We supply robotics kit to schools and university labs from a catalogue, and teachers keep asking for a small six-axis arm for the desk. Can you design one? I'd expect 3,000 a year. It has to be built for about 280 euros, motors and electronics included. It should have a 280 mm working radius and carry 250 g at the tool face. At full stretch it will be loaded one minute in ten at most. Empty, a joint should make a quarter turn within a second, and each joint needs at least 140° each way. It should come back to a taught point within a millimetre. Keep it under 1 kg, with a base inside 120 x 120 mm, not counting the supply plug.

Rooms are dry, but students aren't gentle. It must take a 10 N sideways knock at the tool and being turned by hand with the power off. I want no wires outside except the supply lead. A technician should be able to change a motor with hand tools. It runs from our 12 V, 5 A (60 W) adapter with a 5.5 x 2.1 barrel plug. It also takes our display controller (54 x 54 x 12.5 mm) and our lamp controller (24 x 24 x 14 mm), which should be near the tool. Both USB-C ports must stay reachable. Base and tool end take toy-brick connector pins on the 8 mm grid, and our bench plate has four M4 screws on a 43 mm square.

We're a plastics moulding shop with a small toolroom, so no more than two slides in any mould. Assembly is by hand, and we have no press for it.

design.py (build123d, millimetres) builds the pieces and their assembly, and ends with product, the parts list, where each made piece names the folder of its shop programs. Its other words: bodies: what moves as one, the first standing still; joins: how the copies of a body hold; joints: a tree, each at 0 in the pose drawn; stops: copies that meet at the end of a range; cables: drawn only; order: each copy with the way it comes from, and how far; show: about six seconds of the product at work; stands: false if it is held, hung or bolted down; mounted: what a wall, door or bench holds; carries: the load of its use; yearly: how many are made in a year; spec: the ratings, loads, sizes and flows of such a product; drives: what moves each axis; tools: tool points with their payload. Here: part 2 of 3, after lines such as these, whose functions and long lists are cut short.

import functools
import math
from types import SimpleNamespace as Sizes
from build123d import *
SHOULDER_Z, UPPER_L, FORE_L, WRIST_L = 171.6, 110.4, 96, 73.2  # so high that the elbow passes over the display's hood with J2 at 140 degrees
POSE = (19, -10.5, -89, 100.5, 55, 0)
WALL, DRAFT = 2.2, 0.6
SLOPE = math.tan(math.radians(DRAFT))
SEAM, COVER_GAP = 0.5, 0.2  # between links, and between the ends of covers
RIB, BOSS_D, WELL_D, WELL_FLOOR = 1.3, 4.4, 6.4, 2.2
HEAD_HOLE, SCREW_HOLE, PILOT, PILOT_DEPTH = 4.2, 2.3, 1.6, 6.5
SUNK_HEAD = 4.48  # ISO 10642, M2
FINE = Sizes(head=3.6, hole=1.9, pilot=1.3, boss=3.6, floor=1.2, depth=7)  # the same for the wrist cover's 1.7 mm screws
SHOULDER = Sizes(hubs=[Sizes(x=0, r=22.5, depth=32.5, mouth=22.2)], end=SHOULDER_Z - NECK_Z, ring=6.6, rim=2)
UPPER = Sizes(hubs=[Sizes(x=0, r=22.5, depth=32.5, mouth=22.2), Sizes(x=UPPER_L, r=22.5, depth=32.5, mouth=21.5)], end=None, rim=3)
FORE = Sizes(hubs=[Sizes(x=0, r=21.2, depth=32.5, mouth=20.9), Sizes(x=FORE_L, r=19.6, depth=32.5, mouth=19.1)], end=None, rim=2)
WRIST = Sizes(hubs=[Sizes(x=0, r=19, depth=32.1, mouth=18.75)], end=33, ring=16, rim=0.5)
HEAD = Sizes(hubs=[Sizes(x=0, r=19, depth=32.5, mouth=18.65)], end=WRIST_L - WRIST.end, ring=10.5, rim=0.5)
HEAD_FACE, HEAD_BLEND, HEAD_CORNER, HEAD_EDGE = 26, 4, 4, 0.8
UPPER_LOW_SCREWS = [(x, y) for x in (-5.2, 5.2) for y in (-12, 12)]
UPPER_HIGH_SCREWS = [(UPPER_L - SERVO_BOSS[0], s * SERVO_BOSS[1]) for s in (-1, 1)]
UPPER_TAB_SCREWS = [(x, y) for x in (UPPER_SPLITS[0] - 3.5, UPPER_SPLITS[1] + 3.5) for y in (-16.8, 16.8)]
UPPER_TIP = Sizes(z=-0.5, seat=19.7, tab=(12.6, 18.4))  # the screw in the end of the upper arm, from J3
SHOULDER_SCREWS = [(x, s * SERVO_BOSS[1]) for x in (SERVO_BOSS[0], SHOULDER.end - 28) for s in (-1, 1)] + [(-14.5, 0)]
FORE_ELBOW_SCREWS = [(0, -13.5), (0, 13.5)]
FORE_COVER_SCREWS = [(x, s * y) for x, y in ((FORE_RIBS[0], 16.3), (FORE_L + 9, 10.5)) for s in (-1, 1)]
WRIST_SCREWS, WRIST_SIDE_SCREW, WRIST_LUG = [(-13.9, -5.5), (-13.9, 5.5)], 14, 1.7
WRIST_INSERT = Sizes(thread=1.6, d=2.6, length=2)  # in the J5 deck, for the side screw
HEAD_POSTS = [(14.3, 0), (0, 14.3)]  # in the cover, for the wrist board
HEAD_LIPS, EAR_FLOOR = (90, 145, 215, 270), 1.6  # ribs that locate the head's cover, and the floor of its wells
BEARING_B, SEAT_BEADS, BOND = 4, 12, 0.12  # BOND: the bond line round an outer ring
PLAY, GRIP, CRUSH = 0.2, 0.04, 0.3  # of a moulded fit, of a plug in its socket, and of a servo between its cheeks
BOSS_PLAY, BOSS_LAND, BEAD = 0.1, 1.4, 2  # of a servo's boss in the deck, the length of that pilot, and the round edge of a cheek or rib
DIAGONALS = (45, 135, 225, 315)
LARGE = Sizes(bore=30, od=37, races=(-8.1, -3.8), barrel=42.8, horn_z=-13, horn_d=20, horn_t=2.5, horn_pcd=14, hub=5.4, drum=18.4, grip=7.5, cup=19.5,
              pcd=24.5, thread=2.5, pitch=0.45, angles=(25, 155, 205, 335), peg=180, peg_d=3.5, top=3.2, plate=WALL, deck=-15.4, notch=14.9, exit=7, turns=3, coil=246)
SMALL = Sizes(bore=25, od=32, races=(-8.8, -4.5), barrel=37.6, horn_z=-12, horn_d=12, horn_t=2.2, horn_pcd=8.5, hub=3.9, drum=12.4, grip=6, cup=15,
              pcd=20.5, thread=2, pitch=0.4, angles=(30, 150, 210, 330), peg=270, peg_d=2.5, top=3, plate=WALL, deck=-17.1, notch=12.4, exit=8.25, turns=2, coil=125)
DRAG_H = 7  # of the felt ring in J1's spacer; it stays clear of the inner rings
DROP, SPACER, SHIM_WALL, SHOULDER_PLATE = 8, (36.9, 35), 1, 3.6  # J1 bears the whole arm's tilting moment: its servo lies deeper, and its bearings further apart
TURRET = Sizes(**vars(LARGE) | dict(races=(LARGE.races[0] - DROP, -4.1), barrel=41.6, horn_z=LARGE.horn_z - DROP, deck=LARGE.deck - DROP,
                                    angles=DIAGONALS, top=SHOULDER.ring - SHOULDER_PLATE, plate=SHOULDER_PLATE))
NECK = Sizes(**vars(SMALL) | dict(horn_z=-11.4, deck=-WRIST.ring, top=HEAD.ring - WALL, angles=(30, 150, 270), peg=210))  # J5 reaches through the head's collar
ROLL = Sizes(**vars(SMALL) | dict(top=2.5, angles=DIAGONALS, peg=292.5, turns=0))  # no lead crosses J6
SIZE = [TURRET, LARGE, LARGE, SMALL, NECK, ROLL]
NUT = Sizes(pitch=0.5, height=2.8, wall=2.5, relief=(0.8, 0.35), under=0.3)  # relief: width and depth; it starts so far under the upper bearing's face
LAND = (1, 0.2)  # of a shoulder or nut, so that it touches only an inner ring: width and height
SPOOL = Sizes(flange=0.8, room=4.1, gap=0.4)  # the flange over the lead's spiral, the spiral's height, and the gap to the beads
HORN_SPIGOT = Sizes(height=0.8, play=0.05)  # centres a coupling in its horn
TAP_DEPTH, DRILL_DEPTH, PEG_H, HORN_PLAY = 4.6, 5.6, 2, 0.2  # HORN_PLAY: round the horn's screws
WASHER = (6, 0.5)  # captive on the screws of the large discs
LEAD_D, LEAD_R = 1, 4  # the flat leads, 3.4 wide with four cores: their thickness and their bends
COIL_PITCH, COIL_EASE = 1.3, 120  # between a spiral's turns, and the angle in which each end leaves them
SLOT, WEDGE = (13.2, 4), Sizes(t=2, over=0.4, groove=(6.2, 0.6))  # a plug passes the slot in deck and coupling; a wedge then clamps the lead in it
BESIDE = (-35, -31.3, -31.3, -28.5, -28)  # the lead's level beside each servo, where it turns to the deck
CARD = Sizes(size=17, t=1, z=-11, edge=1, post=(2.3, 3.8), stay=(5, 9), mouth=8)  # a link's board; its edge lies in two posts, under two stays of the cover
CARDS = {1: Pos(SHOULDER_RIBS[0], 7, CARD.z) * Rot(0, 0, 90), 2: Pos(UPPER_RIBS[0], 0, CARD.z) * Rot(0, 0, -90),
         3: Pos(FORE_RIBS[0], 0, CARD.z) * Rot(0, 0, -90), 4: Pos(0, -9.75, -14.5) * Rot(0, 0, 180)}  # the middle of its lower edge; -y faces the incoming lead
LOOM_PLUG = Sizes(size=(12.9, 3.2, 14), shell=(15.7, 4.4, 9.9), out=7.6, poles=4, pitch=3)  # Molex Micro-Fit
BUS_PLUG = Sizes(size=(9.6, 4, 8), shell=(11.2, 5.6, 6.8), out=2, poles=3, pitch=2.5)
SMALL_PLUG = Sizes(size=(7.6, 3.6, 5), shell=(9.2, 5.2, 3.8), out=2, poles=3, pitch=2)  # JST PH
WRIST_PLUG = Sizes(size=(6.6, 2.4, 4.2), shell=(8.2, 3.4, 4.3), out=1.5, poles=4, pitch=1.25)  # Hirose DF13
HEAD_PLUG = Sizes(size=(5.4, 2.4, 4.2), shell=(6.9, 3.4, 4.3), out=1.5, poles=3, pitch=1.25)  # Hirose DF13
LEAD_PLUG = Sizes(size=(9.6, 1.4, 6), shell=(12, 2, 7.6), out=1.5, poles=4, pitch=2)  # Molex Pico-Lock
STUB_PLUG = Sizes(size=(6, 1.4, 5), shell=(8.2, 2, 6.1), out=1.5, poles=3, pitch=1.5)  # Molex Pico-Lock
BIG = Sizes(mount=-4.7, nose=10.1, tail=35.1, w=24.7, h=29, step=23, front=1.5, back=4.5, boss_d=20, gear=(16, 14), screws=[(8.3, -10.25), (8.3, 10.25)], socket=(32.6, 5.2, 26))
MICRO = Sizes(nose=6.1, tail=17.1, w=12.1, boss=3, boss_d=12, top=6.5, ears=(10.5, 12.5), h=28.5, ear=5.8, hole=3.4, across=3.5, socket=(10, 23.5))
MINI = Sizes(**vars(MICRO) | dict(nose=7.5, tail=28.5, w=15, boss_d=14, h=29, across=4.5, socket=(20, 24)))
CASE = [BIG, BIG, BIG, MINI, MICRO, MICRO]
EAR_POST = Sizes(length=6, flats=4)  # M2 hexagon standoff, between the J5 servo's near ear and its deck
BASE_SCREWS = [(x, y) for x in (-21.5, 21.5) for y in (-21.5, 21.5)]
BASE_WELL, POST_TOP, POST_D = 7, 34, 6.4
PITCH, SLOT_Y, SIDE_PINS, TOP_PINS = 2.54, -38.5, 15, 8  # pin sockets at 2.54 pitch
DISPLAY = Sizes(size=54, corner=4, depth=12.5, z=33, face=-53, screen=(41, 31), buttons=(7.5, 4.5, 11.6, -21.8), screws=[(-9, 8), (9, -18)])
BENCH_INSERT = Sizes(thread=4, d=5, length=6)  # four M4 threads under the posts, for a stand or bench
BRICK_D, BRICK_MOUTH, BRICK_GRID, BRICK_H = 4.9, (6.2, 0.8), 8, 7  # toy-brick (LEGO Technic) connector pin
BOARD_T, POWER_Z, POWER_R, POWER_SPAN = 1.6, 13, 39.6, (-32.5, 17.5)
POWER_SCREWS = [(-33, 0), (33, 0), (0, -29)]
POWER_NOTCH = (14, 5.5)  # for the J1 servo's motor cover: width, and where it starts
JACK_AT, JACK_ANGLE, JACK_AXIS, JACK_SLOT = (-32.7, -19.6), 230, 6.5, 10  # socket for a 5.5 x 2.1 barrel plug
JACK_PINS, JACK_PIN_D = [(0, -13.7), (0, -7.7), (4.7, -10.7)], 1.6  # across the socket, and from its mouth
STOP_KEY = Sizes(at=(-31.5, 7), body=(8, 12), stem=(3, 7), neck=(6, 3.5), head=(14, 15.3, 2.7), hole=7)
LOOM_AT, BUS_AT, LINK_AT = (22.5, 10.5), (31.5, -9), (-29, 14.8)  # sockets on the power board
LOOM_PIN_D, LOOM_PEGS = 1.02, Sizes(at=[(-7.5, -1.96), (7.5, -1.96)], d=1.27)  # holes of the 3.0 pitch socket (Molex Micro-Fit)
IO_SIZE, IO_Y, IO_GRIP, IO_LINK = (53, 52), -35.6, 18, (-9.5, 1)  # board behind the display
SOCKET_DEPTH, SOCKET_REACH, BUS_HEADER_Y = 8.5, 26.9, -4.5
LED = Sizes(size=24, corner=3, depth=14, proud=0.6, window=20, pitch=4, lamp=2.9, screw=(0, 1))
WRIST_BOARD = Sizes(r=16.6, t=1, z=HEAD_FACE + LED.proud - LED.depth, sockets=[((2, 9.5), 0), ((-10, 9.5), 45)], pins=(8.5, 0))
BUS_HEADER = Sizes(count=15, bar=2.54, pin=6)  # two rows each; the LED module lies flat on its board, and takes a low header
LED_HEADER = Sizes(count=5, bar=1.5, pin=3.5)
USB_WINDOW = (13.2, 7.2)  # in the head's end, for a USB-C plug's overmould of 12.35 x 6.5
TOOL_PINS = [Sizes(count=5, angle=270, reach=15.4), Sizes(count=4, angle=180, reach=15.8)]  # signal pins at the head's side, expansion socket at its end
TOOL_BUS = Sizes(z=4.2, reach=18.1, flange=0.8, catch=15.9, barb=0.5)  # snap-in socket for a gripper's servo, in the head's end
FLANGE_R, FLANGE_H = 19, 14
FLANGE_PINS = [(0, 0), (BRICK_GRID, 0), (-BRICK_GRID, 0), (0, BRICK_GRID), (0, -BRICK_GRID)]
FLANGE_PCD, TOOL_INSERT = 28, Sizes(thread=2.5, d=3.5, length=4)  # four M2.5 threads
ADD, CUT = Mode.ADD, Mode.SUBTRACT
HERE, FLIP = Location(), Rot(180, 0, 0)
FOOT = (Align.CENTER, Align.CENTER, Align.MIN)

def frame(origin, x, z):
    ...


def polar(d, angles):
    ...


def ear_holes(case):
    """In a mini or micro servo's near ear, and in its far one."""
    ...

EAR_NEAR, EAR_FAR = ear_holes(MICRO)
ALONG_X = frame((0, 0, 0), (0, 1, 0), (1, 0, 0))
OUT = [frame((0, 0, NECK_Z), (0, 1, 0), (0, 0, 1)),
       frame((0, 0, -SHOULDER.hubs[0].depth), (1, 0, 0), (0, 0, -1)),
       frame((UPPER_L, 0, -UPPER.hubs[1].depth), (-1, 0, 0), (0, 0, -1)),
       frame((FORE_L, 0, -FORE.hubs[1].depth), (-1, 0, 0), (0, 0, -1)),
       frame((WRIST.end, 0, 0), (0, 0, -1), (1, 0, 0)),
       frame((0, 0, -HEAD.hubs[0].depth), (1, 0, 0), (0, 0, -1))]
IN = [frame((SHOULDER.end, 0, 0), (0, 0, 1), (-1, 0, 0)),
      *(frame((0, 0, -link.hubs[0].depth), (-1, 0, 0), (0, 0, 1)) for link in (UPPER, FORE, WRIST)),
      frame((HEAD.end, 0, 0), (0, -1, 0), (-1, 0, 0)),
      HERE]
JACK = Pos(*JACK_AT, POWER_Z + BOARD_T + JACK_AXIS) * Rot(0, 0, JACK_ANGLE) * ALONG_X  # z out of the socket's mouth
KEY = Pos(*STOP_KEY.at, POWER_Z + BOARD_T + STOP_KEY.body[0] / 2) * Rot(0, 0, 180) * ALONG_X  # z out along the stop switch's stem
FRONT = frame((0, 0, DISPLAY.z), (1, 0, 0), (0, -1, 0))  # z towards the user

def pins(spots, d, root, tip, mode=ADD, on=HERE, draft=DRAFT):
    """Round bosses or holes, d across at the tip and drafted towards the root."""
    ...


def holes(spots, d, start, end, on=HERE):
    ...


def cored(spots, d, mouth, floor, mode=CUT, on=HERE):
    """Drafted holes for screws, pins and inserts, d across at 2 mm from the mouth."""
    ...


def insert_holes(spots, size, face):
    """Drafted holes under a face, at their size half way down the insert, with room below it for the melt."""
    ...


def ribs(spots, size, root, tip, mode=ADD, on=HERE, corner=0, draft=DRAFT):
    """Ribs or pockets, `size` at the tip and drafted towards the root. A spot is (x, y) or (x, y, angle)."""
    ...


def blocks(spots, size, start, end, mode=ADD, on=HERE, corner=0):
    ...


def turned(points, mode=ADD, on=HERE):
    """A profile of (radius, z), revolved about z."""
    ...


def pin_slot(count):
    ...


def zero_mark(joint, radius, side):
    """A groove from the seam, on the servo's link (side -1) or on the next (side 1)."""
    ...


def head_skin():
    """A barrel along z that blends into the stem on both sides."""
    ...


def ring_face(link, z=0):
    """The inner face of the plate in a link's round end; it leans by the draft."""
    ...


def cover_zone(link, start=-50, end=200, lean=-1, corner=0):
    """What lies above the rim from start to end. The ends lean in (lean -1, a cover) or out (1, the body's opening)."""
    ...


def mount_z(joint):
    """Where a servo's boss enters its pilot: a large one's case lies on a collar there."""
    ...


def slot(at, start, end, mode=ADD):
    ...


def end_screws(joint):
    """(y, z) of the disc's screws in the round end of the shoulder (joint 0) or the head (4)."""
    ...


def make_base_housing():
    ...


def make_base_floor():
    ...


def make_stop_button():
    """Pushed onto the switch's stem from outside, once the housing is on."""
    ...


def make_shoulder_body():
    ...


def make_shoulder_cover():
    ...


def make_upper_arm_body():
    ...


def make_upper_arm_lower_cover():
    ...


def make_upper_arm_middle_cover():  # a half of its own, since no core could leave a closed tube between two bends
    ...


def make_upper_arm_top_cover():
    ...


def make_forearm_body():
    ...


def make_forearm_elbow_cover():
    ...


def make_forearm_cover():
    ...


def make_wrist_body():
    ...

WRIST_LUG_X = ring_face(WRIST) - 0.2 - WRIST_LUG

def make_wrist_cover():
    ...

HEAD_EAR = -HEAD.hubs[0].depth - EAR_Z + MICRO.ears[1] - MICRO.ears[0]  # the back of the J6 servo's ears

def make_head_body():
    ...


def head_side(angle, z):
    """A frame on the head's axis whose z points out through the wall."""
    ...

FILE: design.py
def head_windows(angle):
    r, z = HEAD.hubs[0].r, WRIST_BOARD.z - WRIST_BOARD.t - PITCH / 2
    with BuildPart() as windows:
        for tool in TOOL_PINS:
            if tool.angle == angle:
                ribs([(0, 0)], pin_slot(tool.count), r + 2, r - 4, on=head_side(angle, z), corner=0.5)
        if angle == 180:
            length, width = (side + PLAY for side in SMALL_PLUG.shell[:2])
            blocks([(0, 0)], (length, width), r + 2, r - 4, on=head_side(angle, TOOL_BUS.z))
            blocks([(0, 0)], (length + 2 * TOOL_BUS.flange, width), r + 2, TOOL_BUS.reach - TOOL_BUS.flange, on=head_side(angle, TOOL_BUS.z))
            ribs([(0, 0)], USB_WINDOW, r + 2, r - 4.5, on=head_side(angle, WRIST_BOARD.z + LED.depth / 2), corner=1)
    return windows.part


@functools.cache
def make_head_cover():
    r, (x, across) = HEAD.hubs[0].r, EAR_FAR[1]
    with BuildPart() as room:
        pins([(0, 0)], 2 * (r - WALL), -1, HEAD_FACE - WALL)
        pins([(0, 0)], 2 * (r - WALL - 0.3), 0, HEAD.end, on=ALONG_X, draft=0)
        pins(HEAD_POSTS, BOSS_D - 0.4, HEAD_FACE, WRIST_BOARD.z, CUT)
        ribs([(*at, a) for at, a in zip(polar(2 * (HEAD_POSTS[0][0] + 2), (0, 90)), (0, 90))], (4, BOSS_D - 0.4), HEAD_FACE, WRIST_BOARD.z, CUT)
        cored(HEAD_POSTS, PILOT, WRIST_BOARD.z, HEAD_FACE - WALL - 0.5, ADD)
    with BuildPart() as part:
        add(head_skin())
        fillet(edges().group_by(Axis.Z)[-1], HEAD_EDGE)
        add(cover_zone(HEAD, end=ring_face(HEAD) - COVER_GAP, corner=HEAD_CORNER), mode=Mode.INTERSECT)
        add(room.part, mode=CUT)
        ribs([(x, 0)], (WELL_D - 0.4, 2 * across + WELL_D - 0.4), r - 2, HEAD_EAR, corner=2.9)  # these two screws also hold the servo's far ear
        pins(EAR_FAR, HEAD_HOLE - 0.2, HEAD_FACE + 1, HEAD_EAR + EAR_FLOOR, CUT, draft=0.5)
        holes(EAR_FAR, SCREW_HOLE, HEAD_EAR - 1, HEAD_EAR + 3)
        blocks([(0, 0)], (LED.size + 0.3, LED.size + 0.3), HEAD_FACE + 1, HEAD_FACE - WALL - 1, CUT, corner=LED.corner)
        add([head_windows(tool.angle) for tool in TOOL_PINS], mode=CUT)
    return part.part


@functools.cache
def make_tool_flange():
    inside, top = FLANGE_H - WALL, ROLL.top
    screws, inserts, peg = polar(ROLL.pcd, ROLL.angles), polar(FLANGE_PCD, range(0, 360, 90)), polar(ROLL.pcd, [ROLL.peg])
    with BuildPart() as flange:
        pins([(0, 0)], 2 * (FLANGE_R - FLANGE_H * SLOPE), SEAM / 2, FLANGE_H)
        chamfer(edges().group_by(Axis.Z)[-1], 0.5)
        pins([(0, 0)], 2 * (FLANGE_R - WALL), 0, inside, CUT)
        pins(polar(ROLL.cup - PLAY - BEAD, ROLL.angles), BEAD, inside + 1, top - 1.6)  # centre it in the disc's cup
        pins(FLANGE_PINS, BRICK_GRID + 0.4, inside + 1, FLANGE_H - BRICK_H)
        pins(inserts, TOOL_INSERT.d + 2.8, inside + 1, FLANGE_H - TOOL_INSERT.length - 2.5)
        pins(screws, WELL_D + 0.4, inside + 1, top)
        pins(peg, ROLL.peg_d + 0.5, inside + 1, top)
        pins(peg, ROLL.peg_d - PLAY, top + 1, top - PEG_H, draft=0)
        cored(FLANGE_PINS, BRICK_D, FLANGE_H, FLANGE_H - BRICK_H - 0.5)
        holes(FLANGE_PINS, BRICK_MOUTH[0], FLANGE_H - BRICK_MOUTH[1], FLANGE_H + 1)
        pins(screws, HEAD_HOLE + 0.2, FLANGE_H + 1, top + WALL, CUT)
        holes(screws, ROLL.thread + 0.3, top - 1, top + WALL + 1)
        insert_holes(inserts, TOOL_INSERT, Pos(0, 0, FLANGE_H))
        zero_mark(5, FLANGE_R, 1)
    return flange.part


# ---------------------------------------------------------------- couplings
def spool_top(size):
    """The underside of the flange."""
    return size.races[0] - LAND[1] - SPOOL.flange


def nut_z(size):
    return size.races[1] + BEARING_B


def slot_y(size):
    """The lead's slot lies against the drum."""
    return (size.drum + SLOT[1]) / 2


def coupling_profile(size):
    """Outside, as (radius, z) from the disc's face down: the nut's thread, its relief, the bearings' seat (g6, so that the nut can move an inner ring),
    shoulder, flange, drum and spigot."""
    thread, seat, land, under = size.bore / 2, size.bore / 2 - 0.005, size.bore / 2 + LAND[0], spool_top(size)
    root, relief, shoulder = thread - NUT.relief[1], nut_z(size) - NUT.under, size.races[0]
    rim, spigot, tip = (size.od - BEAD) / 2 - SPOOL.gap, (size.hub - HORN_SPIGOT.play) / 2, size.horn_z - HORN_SPIGOT.height
    flange = [(land, shoulder - LAND[1]), (rim, shoulder - LAND[1]), (rim, under)] if size.turns else [(land, under)]
    return [(root, size.top), (thread, size.top - NUT.relief[1]), (thread, relief + NUT.relief[0]), (root, relief + NUT.relief[0]), (root, relief), (seat, relief),
            (seat, shoulder), (land, shoulder), *flange, (size.drum / 2, under), (size.drum / 2, size.horn_z), (spigot, size.horn_z), (spigot, tip + 0.2), (spigot - 0.2, tip)]


def coupling(size):
    """A spool on the horn, under the shaft that runs in the bearings. The lead lies on edge round the drum like a clock's spring, and leaves by the slot.
    The horn's screws are driven at the bottom of the cup."""
    top, bore, floor, profile = size.top, size.cup / 2, size.horn_z + size.grip, coupling_profile(size)
    with BuildPart() as part:
        turned([(0, floor), (bore, floor), (bore, top - 0.3), (bore + 0.3, top), *profile, (0, profile[-1][1])])
        if size.turns:
            slot((0, slot_y(size)), top, spool_top(size), CUT)
            with BuildSketch(Plane.XY.offset(floor)):  # opens the slot to the cup
                Rectangle(SLOT[0], slot_y(size), align=(Align.CENTER, Align.MIN))
            extrude(amount=top - floor, mode=CUT)
        holes(polar(size.horn_pcd, DIAGONALS), size.thread + HORN_PLAY, size.horn_z, floor)
        holes(polar(size.pcd, size.angles), size.thread, top, top - TAP_DEPTH)
        holes(polar(size.pcd, size.angles), size.thread - size.pitch, top, top - DRILL_DEPTH)
        holes(polar(size.pcd, [size.peg]), size.peg_d, top, top - PEG_H - 1)
    return part.part


def make_base_coupling():
    return coupling(TURRET)


def make_arm_coupling():
    return coupling(LARGE)


def make_wrist_coupling():
    return coupling(SMALL)


def make_neck_coupling():
    return coupling(NECK)


def make_flange_coupling():
    return coupling(ROLL)


def ring_nut(size):
    """Knurled, since it is run down by the fingers until the bearings have no play; thread locker keeps it there."""
    bore, land, outside = size.bore / 2, size.bore / 2 + LAND[0], size.bore / 2 + NUT.wall
    with BuildPart() as nut:
        turned([(bore, 0), (land, 0), (land, LAND[1]), (outside - 0.2, LAND[1]), (outside, LAND[1] + 0.2), (outside, NUT.height), (bore, NUT.height)])
    return nut.part


def make_large_ring_nut():
    return ring_nut(LARGE)


def make_small_ring_nut():
    return ring_nut(SMALL)


def spacer(size, outside, inside):
    """Between a joint's outer rings."""
    with BuildPart() as ring:
        with BuildSketch():
            Circle(outside / 2)
            Circle(inside / 2, mode=CUT)
        extrude(amount=size.races[1] - size.races[0] - BEARING_B)
    return ring.part


def make_bearing_spacer():
    return spacer(TURRET, *SPACER)


def make_friction_ring():
    """Felt, glued into J1's spacer; it drags on the coupling and keeps the servo's gears on one flank."""
    with BuildPart() as ring:
        with BuildSketch():
            Circle(SPACER[1] / 2)
            Circle(TURRET.bore / 2, mode=CUT)
        extrude(amount=DRAG_H)
    return ring.part


def shim(size):
    return spacer(size, size.od, size.od - 2 * SHIM_WALL)


def make_lead_wedge():
    """Silicone, larger than its slot; the lead lies in the shallow groove, against the slot's side, and squeezes it by a sixth."""
    with BuildPart() as wedge:
        with BuildSketch():
            SlotOverall(*(side + WEDGE.over for side in SLOT))
            with Locations((0, SLOT[1] / 2)):
                Rectangle(WEDGE.groove[0], 2 * WEDGE.groove[1], mode=CUT)
        extrude(amount=WEDGE.t)
    return wedge.part


# ---------------------------------------------------------------- boards
def make_power_board():
    with BuildPart() as board:
        with BuildSketch():
            Circle(POWER_R)
            with Locations((0, sum(POWER_SPAN) / 2)):
                Rectangle(2 * POWER_R + 2, POWER_SPAN[1] - POWER_SPAN[0], mode=Mode.INTERSECT)
            with Locations((0, POWER_NOTCH[1] + 10)):
                RectangleRounded(POWER_NOTCH[0], 20, 2, mode=CUT)
            with Locations([(x, y - 10) for x, y in BASE_SCREWS if y < 0]):
                SlotCenterToCenter(20, POST_D + 2, rotation=90, mode=CUT)
            fillet(vertices().filter_by_position(Axis.Y, -POWER_R, BASE_SCREWS[0][1] - 1), 1)
            with Locations(POWER_SCREWS):
                Circle(1.1, mode=CUT)
            with Locations([tuple((JACK * Pos(x, 0, z)).position)[:2] for x, z in JACK_PINS]):
                Circle(JACK_PIN_D / 2, mode=CUT)
            with Locations(LOOM_AT):
                with GridLocations(LOOM_PLUG.pitch, 0, LOOM_PLUG.poles, 1):
                    Circle(LOOM_PIN_D / 2, mode=CUT)
                with Locations(LOOM_PEGS.at):
                    Circle(LOOM_PEGS.d / 2, mode=CUT)
        extrude(amount=BOARD_T)
    return board.part


def make_display_board():
    with BuildPart() as board:
        with BuildSketch():
            RectangleRounded(*IO_SIZE, 3)
            with Locations(DISPLAY.screws):
                Circle(1.35, mode=CUT)
        extrude(amount=BOARD_T)
    return board.part


def make_wrist_board():
    with BuildPart() as board:
        with BuildSketch():
            Circle(WRIST_BOARD.r)
            with Locations(HEAD_POSTS + [LED.screw]):
                Circle(1.1, mode=CUT)
        extrude(amount=WRIST_BOARD.t)
    return board.part


def make_link_board():
    with BuildPart() as board:
        with BuildSketch():
            RectangleRounded(CARD.size, CARD.size, 0.5)
        extrude(amount=CARD.t)
    return board.part


# ---------------------------------------------------------------- bought units
# Servos have their origin in the middle of the horn's face. Plugs have theirs where the lead leaves, along +z.


def servo_ports(case):
    """Each servo has two sockets, side by side on a large one and on opposite sides of the others, joined inside it."""
    if case is BIG:
        return [frame((BIG.socket[0], s * BIG.socket[1], BIG.mount - BIG.socket[2]), (0, 1, 0), (1, 0, 0)) for s in (-1, 1)]
    return [frame((case.socket[0], s * (case.w / 2 + 2), -case.socket[1]), (1, 0, 0), (0, s, 0)) for s in (-1, 1)]


def plug_pockets(kind, ports):
    for port in ports:
        blocks([(0, 0)], [side - GRIP for side in kind.size[:2]], 1, -kind.size[2], CUT, port)


def make_large_servo_case():
    length, middle, back = BIG.nose + BIG.tail, (BIG.tail - BIG.nose) / 2, BIG.mount - BIG.h
    with BuildPart() as case:
        blocks([(middle, 0)], (length, BIG.w), BIG.mount, BIG.mount - BIG.step, corner=3)
        with BuildSketch(Plane.XY.offset(back)):
            with Locations((4.5, 0)):
                Circle(BIG.w / 2)
                Rectangle(BIG.socket[0] - 6, BIG.w, align=(Align.MIN, Align.CENTER))
        extrude(amount=BIG.h - BIG.step)
        blocks([(middle + 4, 0)], (20, 12), back, back - BIG.back, corner=3)
        pins([(0, 0)], BIG.boss_d, BIG.mount, BIG.mount + BIG.front, draft=0)
        blocks([(BIG.gear[0] / 2, 0)], BIG.gear, BIG.mount, BIG.mount + BIG.front, corner=3)
        holes([(0, 0)], 6, 0, BIG.mount - 4)
        holes(BIG.screws, PILOT, BIG.mount + 1, BIG.mount - 6)
        holes([(x, s * 9.5) for x in (6, 22) for s in (-1, 1)], 3.6, back - 1, back + 1)
        plug_pockets(BUS_PLUG, servo_ports(BIG))
    return case.part


def eared_case(size):
    length, middle = size.nose + size.tail, (size.tail - size.nose) / 2
    with BuildPart() as case:
        blocks([(middle, 0)], (length, size.w), -size.top, -size.h, corner=1)
        blocks([(middle, 0)], (length + 2 * size.ear, size.w), -size.ears[0], -size.ears[1], corner=2)
        pins([(0, 0)], size.boss_d, -size.top, -size.boss, draft=0)
        chamfer(edges().group_by(Axis.Z)[-1], 0.3)
        holes([(0, 0)], 5, 0, -size.top - 2)
        holes(sum(ear_holes(size), []), 2.2, -size.top, -size.h)
        plug_pockets(SMALL_PLUG, servo_ports(size))
    return case.part


def make_mini_servo_case():
    return eared_case(MINI)


def make_small_servo_case():
    return eared_case(MICRO)


def servo_output(size, spline, depth):
    """The spline with its horn, and the recess of the centre screw, which is left out."""
    with BuildPart() as output:
        turned([(0, -depth), (spline / 2, -depth), (spline / 2, -size.horn_t), (size.horn_d / 2, -size.horn_t), (size.horn_d / 2, -0.3),
                (size.horn_d / 2 - 0.3, 0), (size.hub / 2, 0), (size.hub / 2, -1), (0, -1)])
        holes(polar(size.horn_pcd, DIAGONALS), size.thread, 0, -size.horn_t)
    return output.part

def make_large_servo_output():
    return servo_output(LARGE, 5.9, 4 - BIG.mount)


def make_mini_servo_output():
    return servo_output(SMALL, 4.9, MINI.top + 2)


def make_small_servo_output():
    return servo_output(SMALL, 4.9, MICRO.top + 2)


def bearing_ring(size, outer):
    """A ring of a thin-section bearing, with the balls' groove."""
    pitch = (size.bore + size.od) / 4
    inside, outside = (pitch + 0.55, size.od / 2) if outer else (size.bore / 2, pitch - 0.55)
    with BuildPart() as ring:
        with BuildSketch(Plane.XZ):
            with Locations(((inside + outside) / 2, BEARING_B / 2)):
                Rectangle(outside - inside, BEARING_B)
            chamfer(vertices(), 0.2)
            with Locations((pitch, BEARING_B / 2)):
                Circle(0.92, mode=CUT)
        revolve(axis=Axis.Z)
    return ring.part


def bearing_balls(size):
    pitch = (size.bore + size.od) / 4
    with BuildPart() as balls:
        turned([(pitch - 0.3, 1.6), (pitch + 0.3, 1.6), (pitch + 0.3, 2.4), (pitch - 0.3, 2.4)])
        with Locations((0, 0, BEARING_B / 2)):
            with PolarLocations(pitch, 16):
                Sphere(0.9)
    return balls.part


def plug(kind):
    """The flat kinds have their latches beside the nose, as wide as the socket."""
    with BuildPart() as part:
        blocks([(0, 0)], kind.size[:2], 0, -kind.size[2])
        if kind in (LEAD_PLUG, STUB_PLUG):
            blocks([(0, 0)], kind.shell[:2], 0, -kind.out)
        holes([((k - (kind.poles - 1) / 2) * kind.pitch, 0) for k in range(kind.poles)], LEAD_D + 0.1, 0, -1)
    return part.part


def port_height(kind):
    return kind.shell[2] + kind.out


def socket(kind):
    """Its mouth faces +z."""
    with BuildPart() as part:
        blocks([(0, 0)], kind.shell[:2], 0, kind.shell[2])
        plug_pockets(kind, [Pos(0, 0, port_height(kind))])
    return part.part


def make_gripper_socket():
    """A panel socket: its flange lies in the wall, and two springy wings catch behind it."""
    half, width, height = SMALL_PLUG.shell[0] / 2, *SMALL_PLUG.shell[1:]
    catch = height - TOOL_BUS.reach + TOOL_BUS.catch
    with BuildPart() as part:
        blocks([(0, 0)], (2 * (half + TOOL_BUS.flange), width), height - TOOL_BUS.flange, height)
        blocks([(0, 0)], (2 * half, width), 0, height)
        with BuildSketch(Plane.XZ):
            Polygon((-half, 0), (half, 0), (half + TOOL_BUS.barb, catch), (-half - TOOL_BUS.barb, catch), align=None)
        extrude(amount=1.2, both=True)
        plug_pockets(SMALL_PLUG, [Pos(0, 0, port_height(SMALL_PLUG))])
    return part.part


def pin_socket(count):
    """Lies on the board along x, with its mouths at y = 0, facing +y."""
    with BuildPart() as part:
        blocks([(0, -SOCKET_DEPTH / 2)], (count * PITCH - 0.2, SOCKET_DEPTH), 0, PITCH)
        blocks([((k - (count - 1) / 2) * PITCH, -2.5) for k in range(count)], (1, 7), PITCH / 2 - 0.5, PITCH / 2 + 0.5, CUT)
    return part.part


def header(kind):
    with BuildPart() as part:
        blocks([(0, 0)], (2 * PITCH, kind.count * PITCH), 0, kind.bar)
        with Locations((0, 0, kind.bar)):
            with GridLocations(PITCH, PITCH, 2, kind.count):
                Box(0.64, 0.64, kind.pin, align=FOOT)
    return part.part


def header_pocket(kind, at, stand_off=0):
    """In a module's back: its socket, half a millimetre deeper than the pins reach."""
    blocks([at], (2 * PITCH, kind.count * PITCH), 0, kind.bar + kind.pin - stand_off + 0.5, CUT)


STANDOFF = IO_Y - BOARD_T - DISPLAY.face - DISPLAY.depth  # between the display's back and its board
BUTTONS = [(k * DISPLAY.buttons[2], DISPLAY.buttons[3]) for k in (-1, 0, 1)]
LED_PLATE = (LED.window + 1.6, LED.window + 1.6)
LAMPS = [(i * LED.pitch, j * LED.pitch) for i in range(-2, 3) for j in range(-2, 3)]


def make_display_case():
    with BuildPart() as case:
        blocks([(0, 0)], (DISPLAY.size, DISPLAY.size), 0, DISPLAY.depth, corner=DISPLAY.corner)
        chamfer(edges().group_by(Axis.Z)[-1], 0.4)
        pins(DISPLAY.screws, 5, 0, -STANDOFF, draft=0)
        holes(DISPLAY.screws, 2.5, -STANDOFF, 3)
        header_pocket(BUS_HEADER, (0, BUS_HEADER_Y), STANDOFF)
        blocks([(0, 0)], DISPLAY.screen, DISPLAY.depth, DISPLAY.depth - 1, CUT)
        blocks(BUTTONS, DISPLAY.buttons[:2], DISPLAY.depth, DISPLAY.depth - 1, CUT, corner=1)
        left = frame((-DISPLAY.size / 2, 0, DISPLAY.depth / 2), (0, 1, 0), (-1, 0, 0))
        blocks([(0, 0)], (9, 3.3), 0, -7, CUT, left, corner=1.5)  # USB-C
        blocks([(9.5, 0)], (6, 3.5), 0, -0.5, CUT, left, corner=1)  # power key
    return case.part


def make_display_screen():
    with BuildPart() as screen:
        blocks([(0, 0)], DISPLAY.screen, 0, 0.9)
    return screen.part


def make_display_button():
    with BuildPart() as button:
        blocks([(0, 0)], DISPLAY.buttons[:2], 0, 2, corner=1)
        fillet(edges().group_by(Axis.Z)[-1], 0.4)
    return button.part


def make_led_case():
    with BuildPart() as case:
        blocks([(0, 0)], (LED.size, LED.size), 0, LED.depth, corner=LED.corner)
        fillet(edges().group_by(Axis.Z)[-1], 0.6)
        blocks([(0, 0)], (LED.window, LED.window), LED.depth, LED.depth - 1, CUT, corner=1)
        blocks([(0, 0)], LED_PLATE, LED.depth - 0.7, LED.depth - 2, CUT, corner=1)
        blocks([(0, 0)], (9, 3.3), 0, -7, CUT, head_side(180, LED.depth / 2) * Pos(0, 0, LED.size / 2), corner=1.5)  # USB-C
        header_pocket(LED_HEADER, WRIST_BOARD.pins)
        holes([LED.screw], 2, 0, 5)
    return case.part


def make_led_lamps():
    with BuildPart() as lamps:
        blocks([(0, 0)], LED_PLATE, 0, 1, corner=1)
        pins(LAMPS, LED.lamp, 1, 1.9, draft=0)
    return lamps.part


def make_led_mask():
    with BuildPart() as mask:
        blocks([(0, 0)], LED_PLATE, 1, 1.3, corner=1)
        blocks([(0, 0)], (LED.window, LED.window), 1, 1.8, corner=1)
        holes(LAMPS, LED.lamp, 0, 2)
    return mask.part


BARREL, GRIP_L, RELIEF_L, CORD_D, FERRITE = (5.5, 9.5), 20, 12, 3.5, (12, 26)  # barrel plug 5.5 x 2.1


def make_supply_socket():
    with BuildPart() as jack:
        blocks([(0, 5.5 - JACK_AXIS)], (9, 11), 0, -14)
        holes([(0, 0)], BARREL[0] - GRIP, 0, -BARREL[1])
        pins([(0, 0)], 2, -BARREL[1], -1.5, draft=0)
    return jack.part


def make_stop_switch():
    (side, length), (stem, out) = STOP_KEY.body, STOP_KEY.stem
    with BuildPart() as switch:
        blocks([(0, 0)], (side, side), 0, -length)
        blocks([(0, 0)], (stem, stem), -1, out)
    return switch.part


def make_supply_plug():
    rings = [(r, GRIP_L + k * RELIEF_L / 4 + dz) for k in range(4) for r, dz in ((3 - 0.25 * k, 0), (3 - 0.25 * k, 1), (3.8 - 0.3 * k, 1), (3.8 - 0.3 * k, RELIEF_L / 4))]
    with BuildPart() as part:
        turned([(1.05, -BARREL[1]), (BARREL[0] / 2, -BARREL[1]), (BARREL[0] / 2, 0), (4.6, 0), (4.6, GRIP_L - 4), (4, GRIP_L), *rings, (0, GRIP_L + RELIEF_L), (0, -1), (1.05, -1)])
    return part.part


def make_ferrite():
    r, half = FERRITE[0] / 2, FERRITE[1] / 2
    with BuildPart() as sleeve:
        turned([(CORD_D / 2, -half), (r - 2, -half), (r, 2.5 - half), (r, half - 2.5), (r - 2, half), (CORD_D / 2, half)])
    return sleeve.part


def tapping_screw(d, length):
    """Pan head, cross recess, for plastics."""
    with BuildPart() as screw:
        turned([(0, -length), (0.1 * d, -length), (d / 2, 0.8 * d - length), (d / 2, 0), (0.95 * d, 0), (0.95 * d, 0.48 * d), (0.65 * d, 0.83 * d), (0, 0.83 * d)])
        blocks([(0, 0, 0), (0, 0, 90)], (d, 0.22 * d), 0.83 * d, 0.35 * d, CUT)
    return screw.part


def machine_screw(d, length, head, height):
    with BuildPart() as screw:
        turned([(0, -length), (0.38 * d, -length), (d / 2, 0.12 * d - length), (d / 2, 0), (head / 2, 0), (head / 2, 0.4 * height), (0.3 * head, height), (0, height)])
        blocks([(0, 0, 0), (0, 0, 90)], (d, 0.22 * d), height, 0.4 * height, CUT)
    return screw.part


def sunk_screw(length):
    """ISO 10642, M2."""
    with BuildPart() as screw:
        turned([(0, -length), (0.8, -length), (1, 0.2 - length), (1, 1 - SUNK_HEAD / 2), (SUNK_HEAD / 2, 0), (0, 0)])
        with BuildSketch():
            RegularPolygon(0.65, 6, major_radius=False)
        extrude(amount=-0.8, mode=CUT)
    return screw.part


def button_screw(length):
    """ISO 7380, M2.5."""
    with BuildPart() as screw:
        turned([(0, -length), (0.95, -length), (1.25, 0.3 - length), (1.25, 0), (2.35, 0), (2.35, 0.3), (1.9, 1), (1.1, 1.4), (0, 1.4)])
        with BuildSketch(Plane.XY.offset(1.4)):
            RegularPolygon(0.75, 6, major_radius=False)
        extrude(amount=-1, mode=CUT)
    return screw.part


def washer_screw(length):
    with BuildPart() as screw:
        add(Pos(0, 0, WASHER[1]) * button_screw(length))
        pins([(0, 0)], WASHER[0], 0, WASHER[1], draft=0)
    return screw.part


def make_ear_post():
    with BuildPart() as post:
        with BuildSketch():
            RegularPolygon(EAR_POST.flats / 2, 6, major_radius=False, rotation=30)
            Circle(SMALL.thread / 2, mode=CUT)
        extrude(amount=EAR_POST.length)
    return post.part


def insert(size):
    with BuildPart() as sleeve:
        turned([(size.thread / 2, 0), (size.d / 2, 0), (size.d / 2, -size.length), (size.thread / 2, -size.length)])
    return sleeve.part


# ---------------------------------------------------------------- where everything stands
BODIES = ["base", "shoulder", "upper arm", "forearm", "wrist", "head", "flange"]
BASE = Rot(0, 0, -90)  # the display faces -x
LINK, FIXED, TURNED = [BASE], [], []  # each link's place, and each joint's on its two sides
for out, into, angle in zip(OUT, IN, POSE):
    FIXED.append(LINK[-1] * out)
    TURNED.append(FIXED[-1] * Rot(0, 0, angle))
    LINK.append(TURNED[-1] * into.inverse())
SERVO = [place * Pos(0, 0, size.horn_z) for place, size in zip(FIXED, SIZE)]
HORN = [place * Pos(0, 0, size.horn_z) for place, size in zip(TURNED, SIZE)]
PORTS = [place * servo_ports(case)[0 if size is ROLL else 1] for place, case, size in zip(SERVO, CASE, SIZE)]
GRIPPER_PORT = SERVO[5] * servo_ports(MICRO)[1]  # the J6 servo passes the bus on
RACES = [(j, z) for j, size in enumerate(SIZE) for z in size.races]
POWER_BOARD, DISPLAY_BOARD, INLET = BASE * Pos(0, 0, POWER_Z), BASE * FRONT * Pos(0, 0, -IO_Y), BASE * JACK
STOP_AT = BASE * KEY
DISPLAY_BACK = BASE * FRONT * Pos(0, 0, -DISPLAY.face - DISPLAY.depth)
LED_BACK = LINK[5] * Pos(0, 0, WRIST_BOARD.z)
LED_BOARD = LED_BACK * Pos(0, 0, -WRIST_BOARD.t)
LOOM_SOCKET, BUS_SOCKET = POWER_BOARD * Pos(*LOOM_AT, BOARD_T), POWER_BOARD * Pos(*BUS_AT, BOARD_T) * Rot(0, 0, 90)
WRIST_SOCKET, HEAD_SOCKET = (LED_BOARD * Pos(*at, 0) * Rot(0, 0, turn) * FLIP for at, turn in WRIST_BOARD.sockets)
SMALL_SOCKETS = [POWER_BOARD * Pos(*LINK_AT, BOARD_T), DISPLAY_BOARD * Pos(*IO_LINK, 0) * FLIP]
LOOM_PORT, BUS_PORT, WRIST_PORT, HEAD_PORT = (place * Pos(0, 0, port_height(kind)) for place, kind in (
    (LOOM_SOCKET, LOOM_PLUG), (BUS_SOCKET, BUS_PLUG), (WRIST_SOCKET, WRIST_PLUG), (HEAD_SOCKET, HEAD_PLUG)))
SMALL_PORTS = [place * Pos(0, 0, port_height(SMALL_PLUG)) for place in SMALL_SOCKETS]
CARD_MIDDLE = {k: LINK[k] * on * Pos(0, 0, CARD.size / 2) for k, on in CARDS.items()}
# A link board's sockets lie flat on it: the incoming lead's faces down and the servo's up on its front, the outgoing lead's up on its back.
CARD_PLUGS = {"in": (LEAD_PLUG, -1, FLIP), "out": (LEAD_PLUG, 1, HERE), "stub": (STUB_PLUG, -1, HERE)}
CARD_PORTS = {(k, use): middle * Pos(0, side * (CARD.t + kind.shell[1]) / 2) * turn * Pos(0, 0, CARD.mouth + kind.out)
              for k, middle in CARD_MIDDLE.items() for use, (kind, side, turn) in CARD_PLUGS.items()}
EDGE_SOCKETS = [DISPLAY_BOARD * Rot(0, 0, angle) * Pos(0, SOCKET_REACH, BOARD_T) for angle in (-90, 90, 0)]
TOOL_SOCKETS = [LED_BOARD * Rot(0, 0, tool.angle - 90) * Pos(0, tool.reach, -PITCH) for tool in TOOL_PINS]
GRIPPER_SOCKET = LINK[5] * head_side(180, TOOL_BUS.z) * Pos(0, 0, TOOL_BUS.reach - SMALL_PLUG.shell[2])
FERRITE_AT = BASE * Pos(-100, -136, FERRITE[0] / 2) * Rot(0, 0, 223) * ALONG_X


def spots(on, points, z, turn=HERE):
    return [on * Pos(x, y, z) * turn for x, y in points]


def cover_screws(body, link, points, floor=WELL_FLOOR):
    return spots(LINK[body], points, link.rim + floor)


def disc_screws(j):
    """On the plate, which leans by the draft in the round ends of shoulder and head."""
    size = SIZE[j]
    leans = [z * SLOPE if size in (TURRET, NECK) else 0 for _, z in end_screws(j)]
    return [TURNED[j] * Pos(x, y, size.top + size.plate - lean) for (x, y), lean in zip(polar(size.pcd, size.angles), leans)]


# Small parts by piece: what each set is for, its body, and its places.
SETS = {
    **{piece: [(f"horn {j}", j + 1, spots(HORN[j], polar(SIZE[j].horn_pcd, DIAGONALS), SIZE[j].grip)) for j in joints]
       for piece, joints in (("Horn screw", range(3)), ("Small horn screw", range(3, 6)))},
    **{piece: [(f"nut {j}", j + 1, [TURNED[j] * Pos(0, 0, nut_z(SIZE[j]))]) for j in joints] for piece, joints in (("Large ring nut", range(3)), ("Small ring nut", range(3, 6)))},
    **{piece: [(f"spacer {j}", j, [FIXED[j] * Pos(0, 0, SIZE[j].races[0] + BEARING_B)]) for j in joints]
       for piece, joints in (("Bearing spacer", [0]), ("Large shim", [1, 2]), ("Small shim", [3, 4, 5]))},
    "Friction ring": [("drag 0", 0, [FIXED[0] * Pos(0, 0, (sum(TURRET.races) + BEARING_B - DRAG_H) / 2)])],
    "Lead wedge": [(f"deck wedge {j}", j, [FIXED[j] * Pos(0, size.notch, size.deck + WALL - WEDGE.t)]) for j, size in enumerate(SIZE) if size.turns]
    + [(f"spool wedge {j}", j + 1, [TURNED[j] * Pos(0, slot_y(size), spool_top(size)) * Rot(0, 0, 180)]) for j, size in enumerate(SIZE) if size.turns],
    "Link board": [(f"board {k}", k, [middle * Rot(90, 0, 0) * Pos(0, 0, -CARD.t / 2)]) for k, middle in CARD_MIDDLE.items()],
    **{f"{name} {part}": [(f"{use} {part} {k}", k, [port * Pos(0, 0, -back)]) for (k, use), port in CARD_PORTS.items() if CARD_PLUGS[use][0] is kind]
       for name, kind in (("Lead", LEAD_PLUG), ("Stub", STUB_PLUG)) for part, back in (("plug", 0), ("socket", port_height(kind)))},
    "Display screw": [("display", 0, spots(DISPLAY_BOARD, DISPLAY.screws, 0, FLIP))],
    "Module screw": [("LED module", 5, spots(LED_BOARD, [LED.screw], 0, FLIP)), ("ear", 4, spots(SERVO[4], EAR_NEAR, -MICRO.ears[1], FLIP))],
    **{piece: [(f"disc {j}", j + 1, disc_screws(j)) for j in joints] for piece, joints in (("Long disc screw", [0]), ("Disc screw", [1, 2]), ("Small disc screw", [3, 4, 5]))},
    "Ear post": [("ear posts", 4, spots(SERVO[4], EAR_NEAR, -MICRO.ears[0]))],
    "Deck screw": [("servo 4", 4, spots(FIXED[4], EAR_NEAR, NECK.deck + WALL - 0.1))],
    "Short screw": [(f"servo {j}", j, spots(FIXED[j], BIG.screws, mount_z(j) + WALL)) for j in range(3)]
    + [(f"servo {j}", j, spots(SERVO[j], ears, -MICRO.ears[1], FLIP)) for j, ears in ((3, sum(ear_holes(MINI), [])), (5, EAR_NEAR))]
    + [("power board", 0, spots(POWER_BOARD, POWER_SCREWS, BOARD_T)), ("wrist board", 5, spots(LED_BOARD, HEAD_POSTS, 0, FLIP)),
       ("arm tip", 2, spots(LINK[2] * ALONG_X, [(0, UPPER_TIP.z)], UPPER_L + UPPER_TIP.seat))],
    "Cover screw": [("cover 1", 1, cover_screws(1, SHOULDER, SHOULDER_SCREWS)), ("tabs", 2, cover_screws(2, UPPER, UPPER_TAB_SCREWS)),
                    ("cover 2", 2, cover_screws(2, UPPER, UPPER_LOW_SCREWS + UPPER_HIGH_SCREWS)),
                    ("cover 3", 3, cover_screws(3, FORE, FORE_ELBOW_SCREWS + FORE_COVER_SCREWS)),
                    ("cover 5", 5, spots(LINK[5], EAR_FAR, HEAD_EAR + EAR_FLOOR))],
    "Wrist screw": [("cover 4", 4, cover_screws(4, WRIST, WRIST_SCREWS, FINE.floor))],
    "Wrist side screw": [("wrist side", 4, spots(LINK[4] * ALONG_X, [(0, WRIST_SIDE_SCREW)], WRIST_LUG_X, FLIP))],
    "Wrist insert": [("wrist insert", 4, spots(FIXED[4], [(-WRIST_SIDE_SCREW, 0)], NECK.deck + WALL))],
    "Base screw": [("base", 0, spots(BASE, BASE_SCREWS, POST_TOP + WALL))],
    "Bench insert": [("bench inserts", 0, spots(BASE, BASE_SCREWS, 0, FLIP))],
    "Tool insert": [("tool inserts", 6, spots(LINK[6], polar(FLANGE_PCD, range(0, 360, 90)), FLANGE_H))],
    "Loom plug": [("loom", 0, [LOOM_PORT])],
    "Wrist plug": [("loom end", 5, [WRIST_PORT])],
    "Head plug": [("head bus", 5, [HEAD_PORT])],
    "Bus plug": [("bus", 0, [BUS_PORT])] + [(f"plug {j}", j, [PORTS[j]]) for j in range(3)],
    "Small plug": [(use, body, [place]) for use, body, place in zip(("link", "display link", "gripper"), (0, 0, 5), (*SMALL_PORTS, GRIPPER_PORT))]
    + [(f"plug {j}", j, [PORTS[j]]) for j in range(3, 6)],
}
COPIES = [Sizes(name=f"{piece}-{k + 1}", use=use, body=body, place=place) for piece, sets in SETS.items()
          for k, (use, body, place) in enumerate((use, body, place) for use, body, places in sets for place in places)]


def copies(piece, shape):
    return [c.place * shape for c in COPIES if c.name.rpartition("-")[0] == piece]


def placed(places, shape):
    return [place * shape for place in places]


if __name__ == "__main__":
    large_races, small_races = ([FIXED[j] * Pos(0, 0, z) for j, z in RACES if SIZE[j].bore == size.bore] for size in (LARGE, SMALL))
    assembly = Compound(children=[
        BASE * make_base_floor(),  # Base floor-1
        BASE * make_base_housing(),  # Base housing-1
        STOP_AT * make_stop_button(),  # Stop button-1
        LINK[1] * make_shoulder_body(),  # Shoulder body-1
        LINK[1] * make_shoulder_cover(),  # Shoulder cover-1
        LINK[2] * make_upper_arm_body(),  # Upper arm body-1
        LINK[2] * make_upper_arm_lower_cover(),  # Upper arm lower cover-1
        LINK[2] * make_upper_arm_middle_cover(),  # Upper arm middle cover-1
        LINK[2] * make_upper_arm_top_cover(),  # Upper arm top cover-1
        LINK[3] * make_forearm_body(),  # Forearm body-1
        LINK[3] * make_forearm_elbow_cover(),  # Forearm elbow cover-1
        LINK[3] * make_forearm_cover(),  # Forearm cover-1
        LINK[4] * make_wrist_body(),  # Wrist body-1
        LINK[4] * make_wrist_cover(),  # Wrist cover-1
        LINK[5] * make_head_body(),  # Head body-1
        LINK[5] * make_head_cover(),  # Head cover-1
        LINK[6] * make_tool_flange(),  # Tool flange-1
        TURNED[0] * make_base_coupling(),  # Base coupling-1
        *placed(TURNED[1:3], make_arm_coupling()),  # Arm coupling
        TURNED[3] * make_wrist_coupling(),  # Wrist coupling-1
        TURNED[4] * make_neck_coupling(),  # Neck coupling-1
        TURNED[5] * make_flange_coupling(),  # Flange coupling-1
        *copies("Large ring nut", make_large_ring_nut()),  # Large ring nut
        *copies("Small ring nut", make_small_ring_nut()),  # Small ring nut
        *copies("Bearing spacer", make_bearing_spacer()),  # Bearing spacer
        *copies("Friction ring", make_friction_ring()),  # Friction ring
        *copies("Large shim", shim(LARGE)),  # Large shim
        *copies("Small shim", shim(SMALL)),  # Small shim
        *copies("Lead wedge", make_lead_wedge()),  # Lead wedge
        *placed(SERVO[:3], make_large_servo_case()),  # Large servo case
        *placed(HORN[:3], make_large_servo_output()),  # Large servo output
        SERVO[3] * make_mini_servo_case(),  # Mini servo case-1
        HORN[3] * make_mini_servo_output(),  # Mini servo output-1
        *placed(SERVO[4:], make_small_servo_case()),  # Small servo case
        *placed(HORN[4:], make_small_servo_output()),  # Small servo output
        *placed(large_races, bearing_ring(LARGE, True)),  # Large bearing outer ring
        *placed(large_races, bearing_balls(LARGE)),  # Large bearing balls
        *placed(large_races, bearing_ring(LARGE, False)),  # Large bearing inner ring
        *placed(small_races, bearing_ring(SMALL, True)),  # Small bearing outer ring
        *placed(small_races, bearing_balls(SMALL)),  # Small bearing balls
        *placed(small_races, bearing_ring(SMALL, False)),  # Small bearing inner ring
        POWER_BOARD * make_power_board(),  # Power board-1
        DISPLAY_BOARD * make_display_board(),  # Display board-1
        LED_BOARD * make_wrist_board(),  # Wrist board-1
        *copies("Link board", make_link_board()),  # Link board
        INLET * make_supply_socket(),  # Supply socket-1
        STOP_AT * make_stop_switch(),  # Stop switch-1
        LOOM_SOCKET * socket(LOOM_PLUG),  # Loom socket-1
        BUS_SOCKET * socket(BUS_PLUG),  # Bus socket-1
        WRIST_SOCKET * socket(WRIST_PLUG),  # Wrist socket-1
        HEAD_SOCKET * socket(HEAD_PLUG),  # Head socket-1
        *copies("Lead socket", socket(LEAD_PLUG)),  # Lead socket
        *copies("Stub socket", socket(STUB_PLUG)),  # Stub socket
        *placed(SMALL_SOCKETS, socket(SMALL_PLUG)),  # Small socket
        GRIPPER_SOCKET * make_gripper_socket(),  # Gripper socket-1
        *placed(EDGE_SOCKETS[:2], pin_socket(SIDE_PINS)),  # Side pin socket
        EDGE_SOCKETS[2] * pin_socket(TOP_PINS),  # Top pin socket-1
        TOOL_SOCKETS[0] * pin_socket(TOOL_PINS[0].count),  # Tool pin socket-1
        TOOL_SOCKETS[1] * pin_socket(TOOL_PINS[1].count),  # Expansion socket-1
        DISPLAY_BOARD * Pos(0, BUS_HEADER_Y, BOARD_T) * header(BUS_HEADER),  # Display header-1
        LED_BACK * Pos(*WRIST_BOARD.pins) * header(LED_HEADER),  # LED header-1
        DISPLAY_BACK * make_display_case(),  # Display case-1
        DISPLAY_BACK * Pos(0, 0, DISPLAY.depth - 1) * make_display_screen(),  # Display screen-1
        *placed(spots(DISPLAY_BACK, BUTTONS, DISPLAY.depth - 1), make_display_button()),  # Display button
        LED_BACK * make_led_case(),  # LED case-1
        LED_BACK * Pos(0, 0, LED.depth - 2) * make_led_lamps(),  # LED lamps-1
        LED_BACK * Pos(0, 0, LED.depth - 2) * make_led_mask(),  # LED mask-1
        INLET * make_supply_plug(),  # Supply plug-1
        FERRITE_AT * make_ferrite(),  # Ferrite sleeve-1
        *copies("Lead plug", plug(LEAD_PLUG)),  # Lead plug
        *copies("Stub plug", plug(STUB_PLUG)),  # Stub plug
        *copies("Head plug", plug(HEAD_PLUG)),  # Head plug
        *copies("Loom plug", plug(LOOM_PLUG)),  # Loom plug
        *copies("Bus plug", plug(BUS_PLUG)),  # Bus plug
        *copies("Wrist plug", plug(WRIST_PLUG)),  # Wrist plug
        *copies("Small plug", plug(SMALL_PLUG)),  # Small plug
        *copies("Horn screw", button_screw(10)),  # Horn screw
        *copies("Display screw", button_screw(5)),  # Display screw
        *copies("Long disc screw", washer_screw(8)),  # Long disc screw
        *copies("Disc screw", washer_screw(6)),  # Disc screw
        *copies("Small horn screw", machine_screw(2, 8, 4, 1.6)),  # Small horn screw
        *copies("Module screw", machine_screw(2, 4, 4, 1.6)),  # Module screw
        *copies("Small disc screw", machine_screw(2, 6, 4, 1.6)),  # Small disc screw
        *copies("Ear post", make_ear_post()),  # Ear post
        *copies("Deck screw", sunk_screw(5)),  # Deck screw
        *copies("Wrist side screw", machine_screw(1.6, 4, 3.2, 1.3)),  # Wrist side screw
        *copies("Short screw", tapping_screw(2, 7)),  # Short screw
        *copies("Cover screw", tapping_screw(2, 8)),  # Cover screw
        *copies("Wrist screw", tapping_screw(1.7, 7)),  # Wrist screw
        *copies("Base screw", tapping_screw(2.9, 9.5)),  # Base screw
        *copies("Bench insert", insert(BENCH_INSERT)),  # Bench insert
        *copies("Tool insert", insert(TOOL_INSERT)),  # Tool insert
        *copies("Wrist insert", insert(WRIST_INSERT)),  # Wrist insert
    ])


# ---------------------------------------------------------------- the product
def point(on, *p):
    return [round(v, 3) for v in (on * Pos(*p)).position]


def way(on, *v):
    return [round(c, 6) for c in ((on * Pos(*v)).position - on.position).normalized()]


def named(use):
    return [c.name for c in COPIES if c.use == use]


def put(names, on, travel=70, towards=(0, 0, 1)):
    return {"put": names, "from": way(on, *towards), "travel": travel}


def fit(use, travel=12):
    """A set of screws or a plug goes in along its own axis."""
    return put(named(use), next(c.place for c in COPIES if c.use == use), travel)


def servo(j):
    """Case and output."""
    kind, number = (("Large", 1), ("Large", 2), ("Large", 3), ("Mini", 1), ("Small", 1), ("Small", 2))[j]
    return [f"{kind} servo {part}-{number}" for part in ("case", "output")]


def bearings(j):
    """Outer ring, balls and inner ring of each of a joint's bearings, the lowest first."""
    kind, races = ("Large", RACES) if j < 3 else ("Small", RACES[6:])
    return [[f"{kind} bearing {part}-{n + 1}" for part in ("outer ring", "balls", "inner ring")] for n, (joint, _) in enumerate(races) if joint == j]


SHELLS = [["Base housing-1"], ["Shoulder body-1", "Shoulder cover-1"],
          ["Upper arm body-1", "Upper arm middle cover-1", "Upper arm lower cover-1", "Upper arm top cover-1"],
          ["Forearm body-1", "Forearm elbow cover-1", "Forearm cover-1"], ["Wrist body-1", "Wrist cover-1"], ["Head body-1", "Head cover-1"], ["Tool flange-1"]]
COUPLINGS = ["Base coupling-1", "Arm coupling-1", "Arm coupling-2", "Wrist coupling-1", "Neck coupling-1", "Flange coupling-1"]
DISPLAY_PARTS = ["Display case-1", "Display screen-1", "Display button-1", "Display button-2", "Display button-3"]
LED_PARTS = ["LED case-1", "LED lamps-1", "LED mask-1"]
SOLDERED = {"Power board-1": ["Supply socket-1", "Loom socket-1", "Bus socket-1", "Small socket-1", "Stop switch-1"],
            "Display board-1": ["Side pin socket-1", "Side pin socket-2", "Top pin socket-1", "Display header-1", "Small socket-2"],
            "Wrist board-1": ["LED header-1", "Wrist socket-1", "Head socket-1", "Tool pin socket-1", "Expansion socket-1"],
            **{f"Link board-{k}": [name for use in CARD_PLUGS for name in named(f"{use} socket {k}")] for k in CARDS}}


def members(k):
    fixed = servo(k)[:1] + [part for bearing in bearings(k) for part in bearing[:2]] if k < 6 else []
    turning = servo(k - 1)[1:] + [bearing[2] for bearing in bearings(k - 1)] + [COUPLINGS[k - 1]] if k else ["Base floor-1"]
    head = LED_PARTS + ["Wrist board-1", "Gripper socket-1"] + SOLDERED["Wrist board-1"] if k == 5 else []
    return SHELLS[k] + fixed + turning + head + [c.name for c in COPIES if c.body == k]


def sidestep(names, out, travel, link):
    """Down into an open body, and then a short way along `out`'s axis."""
    return {"put": names, "path": [[travel * c for c in way(out, *UP)], [60 * c for c in way(link, *UP)]]}

def drive_steps(j):
    """The servo goes in from inside. The bearings are preloaded on their coupling at the bench; the lead is wedged in deck and spool and wound on the drum,
    and the whole goes into the mouth and onto the horn while the bond is wet, so that it cures in line."""
    screws = fit(f"servo {j}", 30)
    plug_in = fit(f"plug {j}", 8) if CASE[j] is BIG else sidestep(named(f"plug {j}"), PORTS[j], 3.3, LINK[j])
    if SIZE[j] is TURRET:
        steps = [{"group": "J1 servo", "steps": [{"put": servo(j)}, plug_in]}, put(["@J1 servo"], FIXED[j], 70, DOWN), screws]
    elif SIZE[j] is NECK:
        steps = [fit("wrist insert", 25), {"group": "J5 servo", "steps": [{"put": servo(j)}, fit("ear posts"), fit("ear")]},
                 sidestep(["@J5 servo"], FIXED[j] * FLIP, NECK.horn_z - NECK.deck + 0.2, LINK[j]), screws, plug_in]
    else:
        steps = [put(servo(j), LINK[j]), screws, plug_in]
    lower, upper = bearings(j)
    stack = [put(names, FIXED[j], 30) for names in (named(f"spool wedge {j}"), lower, named(f"spacer {j}"), named(f"drag {j}"), upper, named(f"nut {j}")) if names]
    wedge = [fit(f"deck wedge {j}", 30)] if SIZE[j].turns else [sidestep(named("gripper"), GRIPPER_PORT, 3.3, LINK[j])]
    return [*steps, *wedge, {"group": f"J{j + 1} bearings", "steps": [{"put": [COUPLINGS[j]]}, *stack]}, put([f"@J{j + 1} bearings"], FIXED[j], 30), fit(f"horn {j}", 30)]


def board_steps(k):
    """A link's board takes the incoming plug above the open body, slides into its posts, and takes the other two from above."""
    sockets = [put(named(f"{use} socket {k}"), CARD_MIDDLE[k], 5, (0, side, 0)) for use, (_, side, _) in CARD_PLUGS.items()]
    return [{"group": f"{BODIES[k]} board", "steps": [{"put": named(f"board {k}")}, *sockets, fit(f"in plug {k}", 6)]},
            put([f"@{BODIES[k]} board"], LINK[k], 45), fit(f"out plug {k}"), fit(f"stub plug {k}")]


def link_steps(k):
    """In shoulder and head the disc's screws are laid in from the open side; the driver reaches those under the rim through the holes in the end."""
    screws = sidestep(named(f"disc {k - 1}"), TURNED[k - 1], 8 if k == 1 else 6, LINK[k]) if SIZE[k - 1] in (TURRET, NECK) else fit(f"disc {k - 1}", 90)
    return [put(SHELLS[k][:1], TURNED[k - 1], 20), screws, *drive_steps(k), *(board_steps(k) if k in CARDS else [])]


def close(k, *which):
    return [put([SHELLS[k][n]], LINK[k], 45) for n in which]


def cable(d, through):
    return {"d": d, "finish": "black rubber", "through": [[BODIES[body], point(HERE, *at), way(HERE, *towards)] for body, at, towards in through]}


def route(*legs):
    """Legs of (body, frame, corners). A lead runs straight from corner to corner, and takes each with a round of LEAD_R; its cores are parted where it bends on edge."""
    bodies, corners = zip(*[(body, (on * Pos(*p)).position) for body, on, run in legs for p in run])
    ways = [(b - a).normalized() for a, b in zip(corners, corners[1:])]
    through = [(bodies[0], corners[0], ways[0])]
    for body, corner, before, after in zip(bodies[1:], corners[1:], ways, ways[1:]):
        half = math.radians(before.get_angle(after)) / 2
        run, rise = LEAD_R * math.tan(half), LEAD_R / math.cos(half) - LEAD_R
        middle = [(body, corner + (after - before).normalized() * rise, before + after)] * (half > math.radians(20))
        through += [(body, corner - before * run, before), *middle, (body, corner + after * run, after)]
    return through + [(bodies[-1], corners[-1], ways[-1])]


def lead(*legs):
    return cable(LEAD_D, route(*legs))


UP, DOWN, MOUTH = (0, 0, 1), (0, 0, -1), [(0, 0, 0)]


def spiral_ends(size):
    """The radii at which the two wedges hold the lead, and the spiral's level."""
    return size.notch + SLOT[1] / 2 - 0.55 * LEAD_D, size.drum / 2 + 0.55 * LEAD_D, spool_top(size) - SPOOL.room / 2


def spiral(j):
    """From the deck's wedge inwards to the coupling's. As the joint turns it winds up or opens, and never twists; it has length for 195 degrees each way."""
    size = SIZE[j]
    (outer, inner, level), sweep = spiral_ends(size), 360 * size.turns + POSE[j]
    mean = (math.degrees(size.coil) - COIL_EASE * (outer + inner) / 2) / (sweep - COIL_EASE)
    wound = lambda a: mean + COIL_PITCH * (sweep / 2 - a) / 360
    fade = lambda a: math.cos(math.pi / 2 * min(a / COIL_EASE, 1)) ** 2
    bend = lambda a, r: LEAD_R - math.sqrt(LEAD_R ** 2 - max(LEAD_R - math.radians(a) * r, 0) ** 2)

    def at(a):
        r = wound(a) + (outer - wound(0)) * fade(a) + (inner - wound(sweep)) * fade(sweep - a)
        return (FIXED[j] * Rot(0, 0, a) * Pos(0, r, level - bend(a, outer) + bend(sweep - a, inner))).position

    first, last, count = math.degrees(LEAD_R / outer), math.degrees(LEAD_R / inner), round(sweep / 30)
    angles = [0.3 * first, *(first + (sweep - last - first) * k / count for k in range(count + 1)), sweep - 0.3 * last]
    return [(j + (a > sweep / 2), at(a), at(a + 0.5) - at(a - 0.5)) for a in angles]


def crossing(j, before, after):
    """One joint's lead: the legs in the servo's link, through the deck, round the drum, out through the coupling, and the legs in the next link."""
    size = SIZE[j]
    outer, inner, level = spiral_ends(size)
    into = j, FIXED[j], [(0, outer, BESIDE[j]), (0, outer, level - LEAD_R)]
    out = j + 1, TURNED[j], [(0, inner, level + LEAD_R), (0, inner, size.top - 8), (0, size.exit, size.top - 3)]
    return cable(LEAD_D, route(*before, into) + spiral(j) + route(out, *after))


def card_leg(k, use, reach=4.3):
    """Straight out of a plug on a link's board, or into it, so far to the nearest corner."""
    return k, CARD_PORTS[k, use], [*MOUTH, (0, 0, reach)][::-1 if use == "in" else 1]


def servo_leg(j, reach=4.2):
    return j, PORTS[j], [(0, 0, reach), *MOUTH]
